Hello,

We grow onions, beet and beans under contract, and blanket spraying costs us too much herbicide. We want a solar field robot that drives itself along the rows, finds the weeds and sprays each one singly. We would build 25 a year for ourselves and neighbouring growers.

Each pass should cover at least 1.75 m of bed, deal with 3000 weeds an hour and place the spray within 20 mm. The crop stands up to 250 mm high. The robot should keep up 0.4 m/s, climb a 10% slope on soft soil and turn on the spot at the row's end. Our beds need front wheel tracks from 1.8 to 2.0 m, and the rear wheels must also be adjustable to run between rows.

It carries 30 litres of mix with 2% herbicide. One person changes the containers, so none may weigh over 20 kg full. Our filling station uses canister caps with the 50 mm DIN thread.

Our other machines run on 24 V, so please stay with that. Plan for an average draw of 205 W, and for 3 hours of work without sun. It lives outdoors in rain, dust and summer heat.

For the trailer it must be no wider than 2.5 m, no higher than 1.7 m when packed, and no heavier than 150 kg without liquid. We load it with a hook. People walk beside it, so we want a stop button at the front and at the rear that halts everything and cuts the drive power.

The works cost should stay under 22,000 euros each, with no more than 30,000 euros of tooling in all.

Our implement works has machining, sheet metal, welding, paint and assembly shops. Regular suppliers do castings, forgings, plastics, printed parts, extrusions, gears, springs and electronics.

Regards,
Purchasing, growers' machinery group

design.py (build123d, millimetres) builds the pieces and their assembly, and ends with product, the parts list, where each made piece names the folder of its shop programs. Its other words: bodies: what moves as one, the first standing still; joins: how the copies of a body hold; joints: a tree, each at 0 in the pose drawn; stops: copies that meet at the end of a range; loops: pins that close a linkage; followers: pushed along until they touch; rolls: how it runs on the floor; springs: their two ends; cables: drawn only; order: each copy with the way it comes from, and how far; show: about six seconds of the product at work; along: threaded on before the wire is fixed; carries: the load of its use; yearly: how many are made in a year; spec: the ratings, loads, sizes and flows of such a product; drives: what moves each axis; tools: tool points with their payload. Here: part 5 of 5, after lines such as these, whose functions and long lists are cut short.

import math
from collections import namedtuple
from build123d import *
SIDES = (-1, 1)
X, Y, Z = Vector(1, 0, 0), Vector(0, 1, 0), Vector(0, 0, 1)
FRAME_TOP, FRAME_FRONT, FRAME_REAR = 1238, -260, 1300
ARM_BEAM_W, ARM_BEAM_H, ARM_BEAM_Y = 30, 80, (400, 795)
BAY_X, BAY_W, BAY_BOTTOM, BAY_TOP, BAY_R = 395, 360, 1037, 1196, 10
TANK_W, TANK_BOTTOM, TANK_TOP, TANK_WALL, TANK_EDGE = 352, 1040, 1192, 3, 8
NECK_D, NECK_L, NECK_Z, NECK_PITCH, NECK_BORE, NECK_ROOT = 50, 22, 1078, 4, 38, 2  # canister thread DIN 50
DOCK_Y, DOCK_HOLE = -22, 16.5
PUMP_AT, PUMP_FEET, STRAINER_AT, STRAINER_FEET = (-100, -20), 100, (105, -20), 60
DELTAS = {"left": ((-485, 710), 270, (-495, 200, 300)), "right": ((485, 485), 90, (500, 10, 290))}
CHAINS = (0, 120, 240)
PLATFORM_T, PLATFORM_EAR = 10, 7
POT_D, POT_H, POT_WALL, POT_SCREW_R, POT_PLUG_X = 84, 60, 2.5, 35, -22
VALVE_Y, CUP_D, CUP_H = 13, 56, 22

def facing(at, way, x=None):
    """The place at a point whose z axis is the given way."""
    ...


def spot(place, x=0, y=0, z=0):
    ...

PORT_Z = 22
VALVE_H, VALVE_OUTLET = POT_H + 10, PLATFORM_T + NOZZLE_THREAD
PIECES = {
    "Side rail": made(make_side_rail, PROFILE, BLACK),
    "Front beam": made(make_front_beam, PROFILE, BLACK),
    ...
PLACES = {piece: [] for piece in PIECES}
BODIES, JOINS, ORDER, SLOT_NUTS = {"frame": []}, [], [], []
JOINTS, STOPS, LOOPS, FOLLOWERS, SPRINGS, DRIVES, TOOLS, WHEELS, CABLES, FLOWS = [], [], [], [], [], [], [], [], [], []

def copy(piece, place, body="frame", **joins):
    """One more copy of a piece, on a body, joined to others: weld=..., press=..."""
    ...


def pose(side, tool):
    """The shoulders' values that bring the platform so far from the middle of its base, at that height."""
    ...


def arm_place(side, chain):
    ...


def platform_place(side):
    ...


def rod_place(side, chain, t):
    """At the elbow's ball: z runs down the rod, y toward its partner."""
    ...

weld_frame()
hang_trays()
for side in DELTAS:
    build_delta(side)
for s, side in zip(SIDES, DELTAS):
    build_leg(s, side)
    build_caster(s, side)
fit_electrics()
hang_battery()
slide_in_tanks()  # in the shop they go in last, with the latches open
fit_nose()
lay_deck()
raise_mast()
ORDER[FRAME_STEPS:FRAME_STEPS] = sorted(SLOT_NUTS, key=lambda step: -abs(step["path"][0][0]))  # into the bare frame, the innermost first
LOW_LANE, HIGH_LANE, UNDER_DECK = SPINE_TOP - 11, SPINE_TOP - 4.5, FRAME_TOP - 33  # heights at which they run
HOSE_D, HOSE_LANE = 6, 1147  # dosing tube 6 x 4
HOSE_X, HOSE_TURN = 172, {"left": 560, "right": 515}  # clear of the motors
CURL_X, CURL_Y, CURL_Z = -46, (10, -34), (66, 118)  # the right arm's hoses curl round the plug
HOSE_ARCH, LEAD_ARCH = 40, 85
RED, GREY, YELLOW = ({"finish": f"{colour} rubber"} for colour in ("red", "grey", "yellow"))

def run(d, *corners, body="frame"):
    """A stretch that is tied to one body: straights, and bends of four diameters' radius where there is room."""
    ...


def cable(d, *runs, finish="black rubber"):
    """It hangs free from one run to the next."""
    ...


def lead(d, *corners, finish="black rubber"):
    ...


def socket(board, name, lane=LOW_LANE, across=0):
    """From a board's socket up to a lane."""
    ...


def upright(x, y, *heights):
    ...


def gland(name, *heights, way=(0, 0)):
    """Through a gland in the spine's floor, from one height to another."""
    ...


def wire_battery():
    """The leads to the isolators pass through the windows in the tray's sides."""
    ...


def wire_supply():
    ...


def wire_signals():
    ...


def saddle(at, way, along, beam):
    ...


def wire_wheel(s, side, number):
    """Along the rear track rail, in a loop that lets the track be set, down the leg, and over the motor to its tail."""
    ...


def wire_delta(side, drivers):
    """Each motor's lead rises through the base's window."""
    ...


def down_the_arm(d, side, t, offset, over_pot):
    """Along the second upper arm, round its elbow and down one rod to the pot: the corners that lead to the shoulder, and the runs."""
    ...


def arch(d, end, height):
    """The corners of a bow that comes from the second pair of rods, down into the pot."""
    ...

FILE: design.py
def plumb(s, side):
    """Each tank feeds one valve on each arm."""
    floor, red = Pos(s * BAY_X, 0, TANK_BOTTOM), {"finish": "#b8323a rubber"}
    dock, strainer, pump = Vector(s * BAY_X, DOCK_Y + 22, NECK_Z), spot(floor, *STRAINER_AT, PORT_Z) + Y * 28, spot(floor, *PUMP_AT, PORT_Z) + X * 22
    for a, b, y in ((dock, strainer - X * 8, 45), (strainer + X * 8, pump + Y * 28, 70)):
        lead(HOSE_D, a, (a.X, y, a.Z), (b.X, y, b.Z), b, **red)
    for u, arm in zip(SIDES, DELTAS):
        outlet, lane = pump + (0, 9 * u * s, 30), HOSE_LANE + 3.5 * s
        ways = [(s * HOSE_X + 8 * u, outlet.Y), *([(s * HOSE_X + 8 * u, 90), (u * (HOSE_X + 8), 90)] if u != s else []), (u * (HOSE_X + 8), HOSE_TURN[arm])]
        offset, valve = 3.2 * s, Vector(0, s * VALVE_Y, VALVE_H)
        curl = [(CURL_X - offset, CURL_Y[0], CURL_Z[0]), *upright(CURL_X - offset, CURL_Y[1], *CURL_Z), (valve.X, valve.Y, CURL_Z[1]), valve]
        corners, runs = down_the_arm(HOSE_D, arm, 1, offset, curl if arm == "right" else arch(HOSE_D, valve, HOSE_ARCH))
        cable(HOSE_D, run(HOSE_D, outlet, (outlet.X, outlet.Y, lane), *[(x, y, lane) for x, y in ways], *corners), *runs, **red)
    tail = spot(floor, PUMP_AT[0] - 25, PUMP_AT[1], PORT_Z + 14)
    lead(5, tail, (tail.X, tail.Y, UNDER_DECK - 9), *gland(f"{side} pump", UNDER_DECK - 9, HIGH_LANE + 1), (s * 90, 200, HIGH_LANE + 1), *socket("Valve board", f"{side} pump")[::-1])
    corners, runs = down_the_arm(5, side, -1, 0, arch(5, Vector(POT_PLUG_X, 0, POT_H + 28), LEAD_ARCH))
    cable(5, run(5, *socket("Valve board", f"{side} valves", HIGH_LANE), (s * 30, 400, HIGH_LANE), *gland(f"{side} valves", HIGH_LANE, HOSE_LANE - 20), *corners), *runs, **GREY)
    pot = platform_place(side) * Pos(0, 0, PLATFORM_T / 2)
    for t in SIDES:  # in the pot, from the plug to each valve's coil
        cable(2.5, run(2.5, *[spot(pot, *p) for p in (*upright(POT_PLUG_X, 2 * t, POT_H - 9, 25), (-8.4, t * (VALVE_Y - 4.3), 25))], body=f"{side} platform"), **GREY)

    saddle((s * (HOSE_X + 8), ARM_BEAM_Y[0], FRAME_TOP - ARM_BEAM_H), -Z, Y, "Arm beam-1")
    bundles = [("Arm tie", f"{side} upper arm 2", "Upper arm", [arm_place(side, CHAINS[1]) * facing((x, 0, 0), X, Y) for x in (110, 280)]),
               *[(tie, f"{side} rod 2{letter}", "Forearm rod", [rod_place(side, CHAINS[1], t) * Pos(0, 0, z) for z in (190, 350, 510)]) for t, letter, tie in zip(SIDES, "ab", ("Lead tie", "Hose tie"))]]
    for tie, body, link, places in bundles:
        carrier = next(name for name in BODIES[body] if name.startswith(link))
        ORDER.append({"put": [copy(tie, place, body, tie=carrier) for place in places], "in_place": "tied"})


wire_battery()
wire_supply()
wire_signals()
for s, side, wheel_driver, arm_drivers in zip(SIDES, DELTAS, (1, 2), ((3, 6, 7), (8, 5, 4))):
    wire_wheel(s, side, wheel_driver)
    wire_delta(side, arm_drivers)
    plumb(s, side)


if __name__ == "__main__":
    shapes = {name: make() for name, (make, _) in PIECES.items()}
    copies = lambda name: [place * shapes[name] for place in PLACES[name]]
    assembly = Compound(children=[
        *copies("Side rail"),  # Side rail
        *copies("Front beam"),  # Front beam
        *copies("Track rail"),  # Track rail
        *copies("Rear rail"),  # Rear rail
        *copies("Arm beam"),  # Arm beam
        *copies("Spine rail"),  # Spine rail
        *copies("Panel ledge"),  # Panel ledge
        *copies("Spine floor"),  # Spine floor
        *copies("Front bulkhead"),  # Front bulkhead
        *copies("Rear bulkhead"),  # Rear bulkhead
        *copies("Eye pillar"),  # Eye pillar
        *copies("Lifting bar"),  # Lifting bar
        *copies("Spine lid"),  # Spine lid
        *copies("Tail plate"),  # Tail plate
        *copies("Spine nose"),  # Spine nose
        *copies("Spine tail"),  # Spine tail
        *copies("Deck fascia"),  # Deck fascia
        *copies("Panel clamp"),  # Panel clamp
        *copies("Nose"),  # Nose
        *copies("Tank"),  # Tank
        *copies("Latch knob"),  # Latch knob
        *copies("Latch bush"),  # Latch bush
        *copies("Latch plate"),  # Latch plate
        *copies("Control plate"),  # Control plate
        *copies("Tank tray"),  # Tank tray
        *copies("Inner nose bracket"),  # Inner nose bracket
        *copies("Outer nose bracket"),  # Outer nose bracket
        *copies("Dock bracket"),  # Dock bracket
        *copies("Battery tray"),  # Battery tray
        *copies("Battery strap"),  # Battery strap
        *copies("Aerial bracket"),  # Aerial bracket
        *copies("Leg bracket A"),  # Leg bracket A
        *copies("Leg bracket B"),  # Leg bracket B
        *copies("Tab block"),  # Tab block
        *copies("Leg sleeve"),  # Leg sleeve
        *copies("Leg clamp bar"),  # Leg clamp bar
        *copies("Leg"),  # Leg
        *copies("Motor tube"),  # Motor tube
        *copies("Motor cap"),  # Motor cap
        *copies("Bearing carrier"),  # Bearing carrier
        *copies("Drive axle"),  # Drive axle
        *copies("Wheel hub"),  # Wheel hub
        *copies("Caster post"),  # Caster post
        *copies("Caster plate"),  # Caster plate
        *copies("Caster clamp bar"),  # Caster clamp bar
        *copies("Caster spindle"),  # Caster spindle
        *copies("Fork crown"),  # Fork crown
        *copies("Crown cover"),  # Crown cover
        *copies("Fork cheek"),  # Fork cheek
        *copies("Caster axle"),  # Caster axle
        *copies("Bearing spacer"),  # Bearing spacer
        *copies("Mast"),  # Mast
        *copies("Mast base"),  # Mast base
        *copies("Mast brace"),  # Mast brace
        *copies("Mast lug"),  # Mast lug
        *copies("Mast guide"),  # Mast guide
        *copies("Mast stay"),  # Mast stay
        *copies("Camera hood"),  # Camera hood
        *copies("Delta base"),  # Delta base
        *copies("Shoulder block"),  # Shoulder block
        *copies("Shoulder shaft"),  # Shoulder shaft
        *copies("Arm hub"),  # Arm hub
        *copies("Upper arm"),  # Upper arm
        *copies("Elbow tee"),  # Elbow tee
        *copies("Ball stud"),  # Ball stud
        *copies("Ball socket"),  # Ball socket
        *copies("Tool platform"),  # Tool platform
        *copies("Valve pot"),  # Valve pot
        *copies("Spray cup"),  # Spray cup
        *copies("Rod spring"),  # Rod spring
        *copies("Power board"),  # Power board
        *copies("Valve board"),  # Valve board
        *copies("Controller board"),  # Controller board
        *copies("Drive rim"),  # Drive rim
        *copies("Drive tyre"),  # Drive tyre
        *copies("Caster rim"),  # Caster rim
        *copies("Caster tyre"),  # Caster tyre
        *copies("Caster wheel bearings"),  # Caster wheel bearings
        *copies("Wheel motor"),  # Wheel motor
        *copies("Motor plug"),  # Motor plug
        *copies("Wheel motor output"),  # Wheel motor output
        *copies("Shoulder motor"),  # Shoulder motor
        *copies("Shoulder motor output"),  # Shoulder motor output
        *copies("Bearing 6001 inner"),  # Bearing 6001 inner
        *copies("Bearing 6004 inner"),  # Bearing 6004 inner
        *copies("Bearing 6205 inner"),  # Bearing 6205 inner
        *copies("Bearing 6001 outer"),  # Bearing 6001 outer
        *copies("Bearing 6004 outer"),  # Bearing 6004 outer
        *copies("Bearing 6205 outer"),  # Bearing 6205 outer
        *copies("Wheel seal"),  # Wheel seal
        *copies("Shoulder seal"),  # Shoulder seal
        *copies("Seal sleeve"),  # Seal sleeve
        *copies("Hub key"),  # Hub key
        *copies("Axle key"),  # Axle key
        *copies("Shoulder key"),  # Shoulder key
        *copies("Forearm rod"),  # Forearm rod
        *copies("Stop pin"),  # Stop pin
        *copies("Shoulder buffer"),  # Shoulder buffer
        *copies("Mast rest"),  # Mast rest
        *copies("Panel frame"),  # Panel frame
        *copies("Panel laminate"),  # Panel laminate
        *copies("Panel junction box"),  # Panel junction box
        *copies("Glazing tape"),  # Glazing tape
        *copies("Cover gasket"),  # Cover gasket
        *copies("Bulkhead gasket"),  # Bulkhead gasket
        *copies("Battery"),  # Battery
        *copies("Post boot"),  # Post boot
        *copies("Post fuse"),  # Post fuse
        *copies("Main breaker"),  # Main breaker
        *copies("Charge breaker"),  # Charge breaker
        *copies("Panel isolator"),  # Panel isolator
        *copies("Solar charger"),  # Solar charger
        *copies("Servo driver"),  # Servo driver
        *copies("Brake chopper"),  # Brake chopper
        *copies("Safety relay"),  # Safety relay
        *copies("Contactor"),  # Contactor
        *copies("Vision computer"),  # Vision computer
        *copies("Satellite receiver"),  # Satellite receiver
        *copies("Antenna dome"),  # Antenna dome
        *copies("Stub aerial"),  # Stub aerial
        *copies("Camera"),  # Camera
        *copies("Camera window"),  # Camera window
        *copies("Stop button"),  # Stop button
        *copies("Stop button head"),  # Stop button head
        *copies("Stop station"),  # Stop station
        *copies("Stop station head"),  # Stop station head
        *copies("Push button"),  # Push button
        *copies("Power button"),  # Power button
        *copies("Valve plug"),  # Valve plug
        *copies("Tank cap"),  # Tank cap
        *copies("Dock socket"),  # Dock socket
        *copies("Pump"),  # Pump
        *copies("Strainer"),  # Strainer
        *copies("Dosing valve"),  # Dosing valve
        *copies("Nozzle"),  # Nozzle
        *copies("Lifting eye"),  # Lifting eye
        *copies("Ball lock pin"),  # Ball lock pin
        *copies("Seam seal"),  # Seam seal
        *copies("Arm tie"),  # Arm tie
        *copies("Hose tie"),  # Hose tie
        *copies("Lead tie"),  # Lead tie
        *copies("Cable saddle"),  # Cable saddle
        *copies("Cable gland M12"),  # Cable gland M12
        *copies("Cable gland M16"),  # Cable gland M16
        *copies("Cable gland M25"),  # Cable gland M25
        *copies("Gland nut M12"),  # Gland nut M12
        *copies("Gland nut M16"),  # Gland nut M16
        *copies("Gland nut M25"),  # Gland nut M25
        *copies("Breather"),  # Breather
        *copies("Mast grommet"),  # Mast grommet
        *copies("Outlet grommet"),  # Outlet grommet
        *copies("Rail plug"),  # Rail plug
        *copies("Post plug"),  # Post plug
        *copies("Slot nut"),  # Slot nut
        *copies("Flush rivet nut M4"),  # Flush rivet nut M4
        *copies("Flush rivet nut M5"),  # Flush rivet nut M5
        *copies("Rivet nut"),  # Rivet nut
        *copies("Panel nut M12"),  # Panel nut M12
        *copies("Panel nut M16"),  # Panel nut M16
        *copies("Panel nut M22"),  # Panel nut M22
        *copies("Lock nut M4"),  # Lock nut M4
        *copies("Lock nut M5"),  # Lock nut M5
        *copies("Lock nut M8"),  # Lock nut M8
        *copies("Clinch nut M5"),  # Clinch nut M5
        *copies("Clinch nut M6"),  # Clinch nut M6
        *copies("Standoff"),  # Standoff
        *copies("Knob insert"),  # Knob insert
        *copies("Knob screw"),  # Knob screw
        *copies("Ball plunger body"),  # Ball plunger body
        *copies("Ball plunger ball"),  # Ball plunger ball
        *copies("Friction washer"),  # Friction washer
        *copies("Disc spring"),  # Disc spring
        *copies("Guide screw"),  # Guide screw
        *copies("Rubber washer"),  # Rubber washer
        *copies("Ledge sleeve"),  # Ledge sleeve
        *copies("Washer M4"),  # Washer M4
        *copies("Washer M8"),  # Washer M8
        *copies("Washer M10"),  # Washer M10
        *copies("Dowel"),  # Dowel
        *copies("Spring pin 4x20"),  # Spring pin 4x20
        *copies("Cap screw M3x6"),  # Cap screw M3x6
        *copies("Cap screw M4x12"),  # Cap screw M4x12
        *copies("Cap screw M4x16"),  # Cap screw M4x16
        *copies("Cap screw M5x10"),  # Cap screw M5x10
        *copies("Cap screw M5x20"),  # Cap screw M5x20
        *copies("Cap screw M5x55"),  # Cap screw M5x55
        *copies("Cap screw M5x65"),  # Cap screw M5x65
        *copies("Cap screw M6x20"),  # Cap screw M6x20
        *copies("Cap screw M8x12"),  # Cap screw M8x12
        *copies("Cap screw M8x16"),  # Cap screw M8x16
        *copies("Cap screw M8x25"),  # Cap screw M8x25
        *copies("Cap screw M8x55"),  # Cap screw M8x55
        *copies("Button screw M4x8"),  # Button screw M4x8
        *copies("Button screw M4x16"),  # Button screw M4x16
        *copies("Button screw M5x10"),  # Button screw M5x10
        *copies("Button screw M5x12"),  # Button screw M5x12
        *copies("Button screw M5x16"),  # Button screw M5x16
        *copies("Button screw M5x20"),  # Button screw M5x20
        *copies("Button screw M6x12"),  # Button screw M6x12
        *copies("Button screw M8x16"),  # Button screw M8x16
        *copies("Button screw M8x20"),  # Button screw M8x20
        *copies("Button screw M8x80"),  # Button screw M8x80
        *copies("Button screw M10x20"),  # Button screw M10x20
        *copies("Countersunk screw M6x20"),  # Countersunk screw M6x20
        *copies("Hexagon screw M10x16"),  # Hexagon screw M10x16
        *copies("Hexagon screw M10x20"),  # Hexagon screw M10x20
        *copies("Hexagon screw M10x35"),  # Hexagon screw M10x35
        *copies("Tapping screw 2.9x9.5"),  # Tapping screw 2.9x9.5
        *copies("Tapping screw 3.5x22"),  # Tapping screw 3.5x22
    ])

product = {
    "name": "Solar weeding field robot with two delta arms",
    "yearly": 25,
    "pieces": {name: facts for name, (_, facts) in PIECES.items()},
    "bodies": BODIES,
    "joins": JOINS,
    "joints": JOINTS,
    "stops": STOPS,
    "loops": LOOPS,
    "followers": FOLLOWERS,
    "springs": SPRINGS,
    "drives": DRIVES,
    "tools": TOOLS,
    "rolls": {"along": [0, -1, 0], "wheels": WHEELS},
    # Rails
    #   panels   36 V, 2 x 5.3 A: each junction box through the two-pole panel isolator to the solar charger, 2 x 1.5 mm2
    #   charge   28.4 V, 15 A: solar charger through the 20 A charge breaker and the 25 A post fuse to the battery, 2.5 mm2 each way
    #   battery  25.6 V, 60 A, 120 A for 10 s: through the 125 A post fuse and the 100 A main breaker to contactor 1, 16 mm2 each way
    #            rated 2 x 8 + 6 x 4 + 3 = 43 A, peak 2 x 12 + 6 x 10 + 3 = 87 A
    #   drives   25.6 V, 85 A peak, behind contactors 1 and 2 in series (120 A DC); the second closes once 4.7 ohm across it have charged the drivers
    #            a 15 A fuse and 2 x 1.5 mm2 to each servo driver and to the brake chopper, which holds the rail at 30 V; 3 A to the valve board
    #   logic    25.6 V, 5 A, tapped before contactor 1 through an in-line fuse: safety relay, contactor coils and both converters
    #   12 V, 5 A from U1 on the power board, switched by the controller: vision computer, and through it camera and satellite receiver (1.9 A)
    #   5 V, 2 A from U2 on the power board: controller board
    # Loads and inputs
    #   wheel motors (8 A, 12 A peak), their brakes and encoders: drivers 1 and 2, one 8 mm hybrid cable down each leg to the plug under the cap
    #   shoulder motors (4 A, 10 A peak), their brakes and absolute encoders, which need no homing: drivers 3, 6, 7 (left) and 8, 5, 4 (right), one 8 mm hybrid cable each
    #   pumps with their pressure sensors, and the two dosing valves of each arm: valve board, 4 x 0.34 mm2 each, 3 mm plugs for up to 0.5 mm2
    #   front and rear stop buttons: two contacts each, to the terminals of the safety relay, 4 x 0.5 mm2
    #            it opens the drivers' stop line at once: they ramp down over 0.4 s and close the brakes; after 0.5 s it drops both contactors; the computer runs on
    #            it restarts only on the start button, and only if both mirror contacts show the contactors open
    #   standby and the four driving buttons: two cores each to the controller board
    #            on standby, at dusk or on a low battery the controller drops the contactors and the 12 V rail, which leaves 3 W
    #   CAN bus and stop line: controller board to drivers 2, 1, 3, 4, 5, 8, 7, 6 and the safety relay; serial link from the controller board to the computer
    #   camera: one lead down the mast to the computer; antenna dome and stub aerial: coaxial leads to receiver and computer
    "cables": CABLES,
    "order": ORDER,
    "show": [{"move": {"roll": 360 * k, **pose("left", left), **pose("right", right)}, "seconds": 0.9, "steady": True} for k, (left, right) in enumerate([
        ((-60, -200, 340), (80, -150, 340)), ((-380, 0, 90), (-485, 0, 70)), ((0, -100, 330), (60, -60, 330)), ((380, 0, 90), (490, 0, 70)),
        ((100, -150, 330), (100, 0, 330)), ((-150, 200, 90), (-120, -220, 90)), ((0, -300, 320), (0, -300, 320))], 1)],
    "carries": [{"on": [f"Tank-{k}"], "newtons": 150} for k in (1, 2)],  # 15 litres each
    "spec": {"size": [2200, None, None], "grams": 130000, "volts": 24, "watts": 205, "run_hours": 3, "flows": FLOWS},  # the hours are those without sun
}
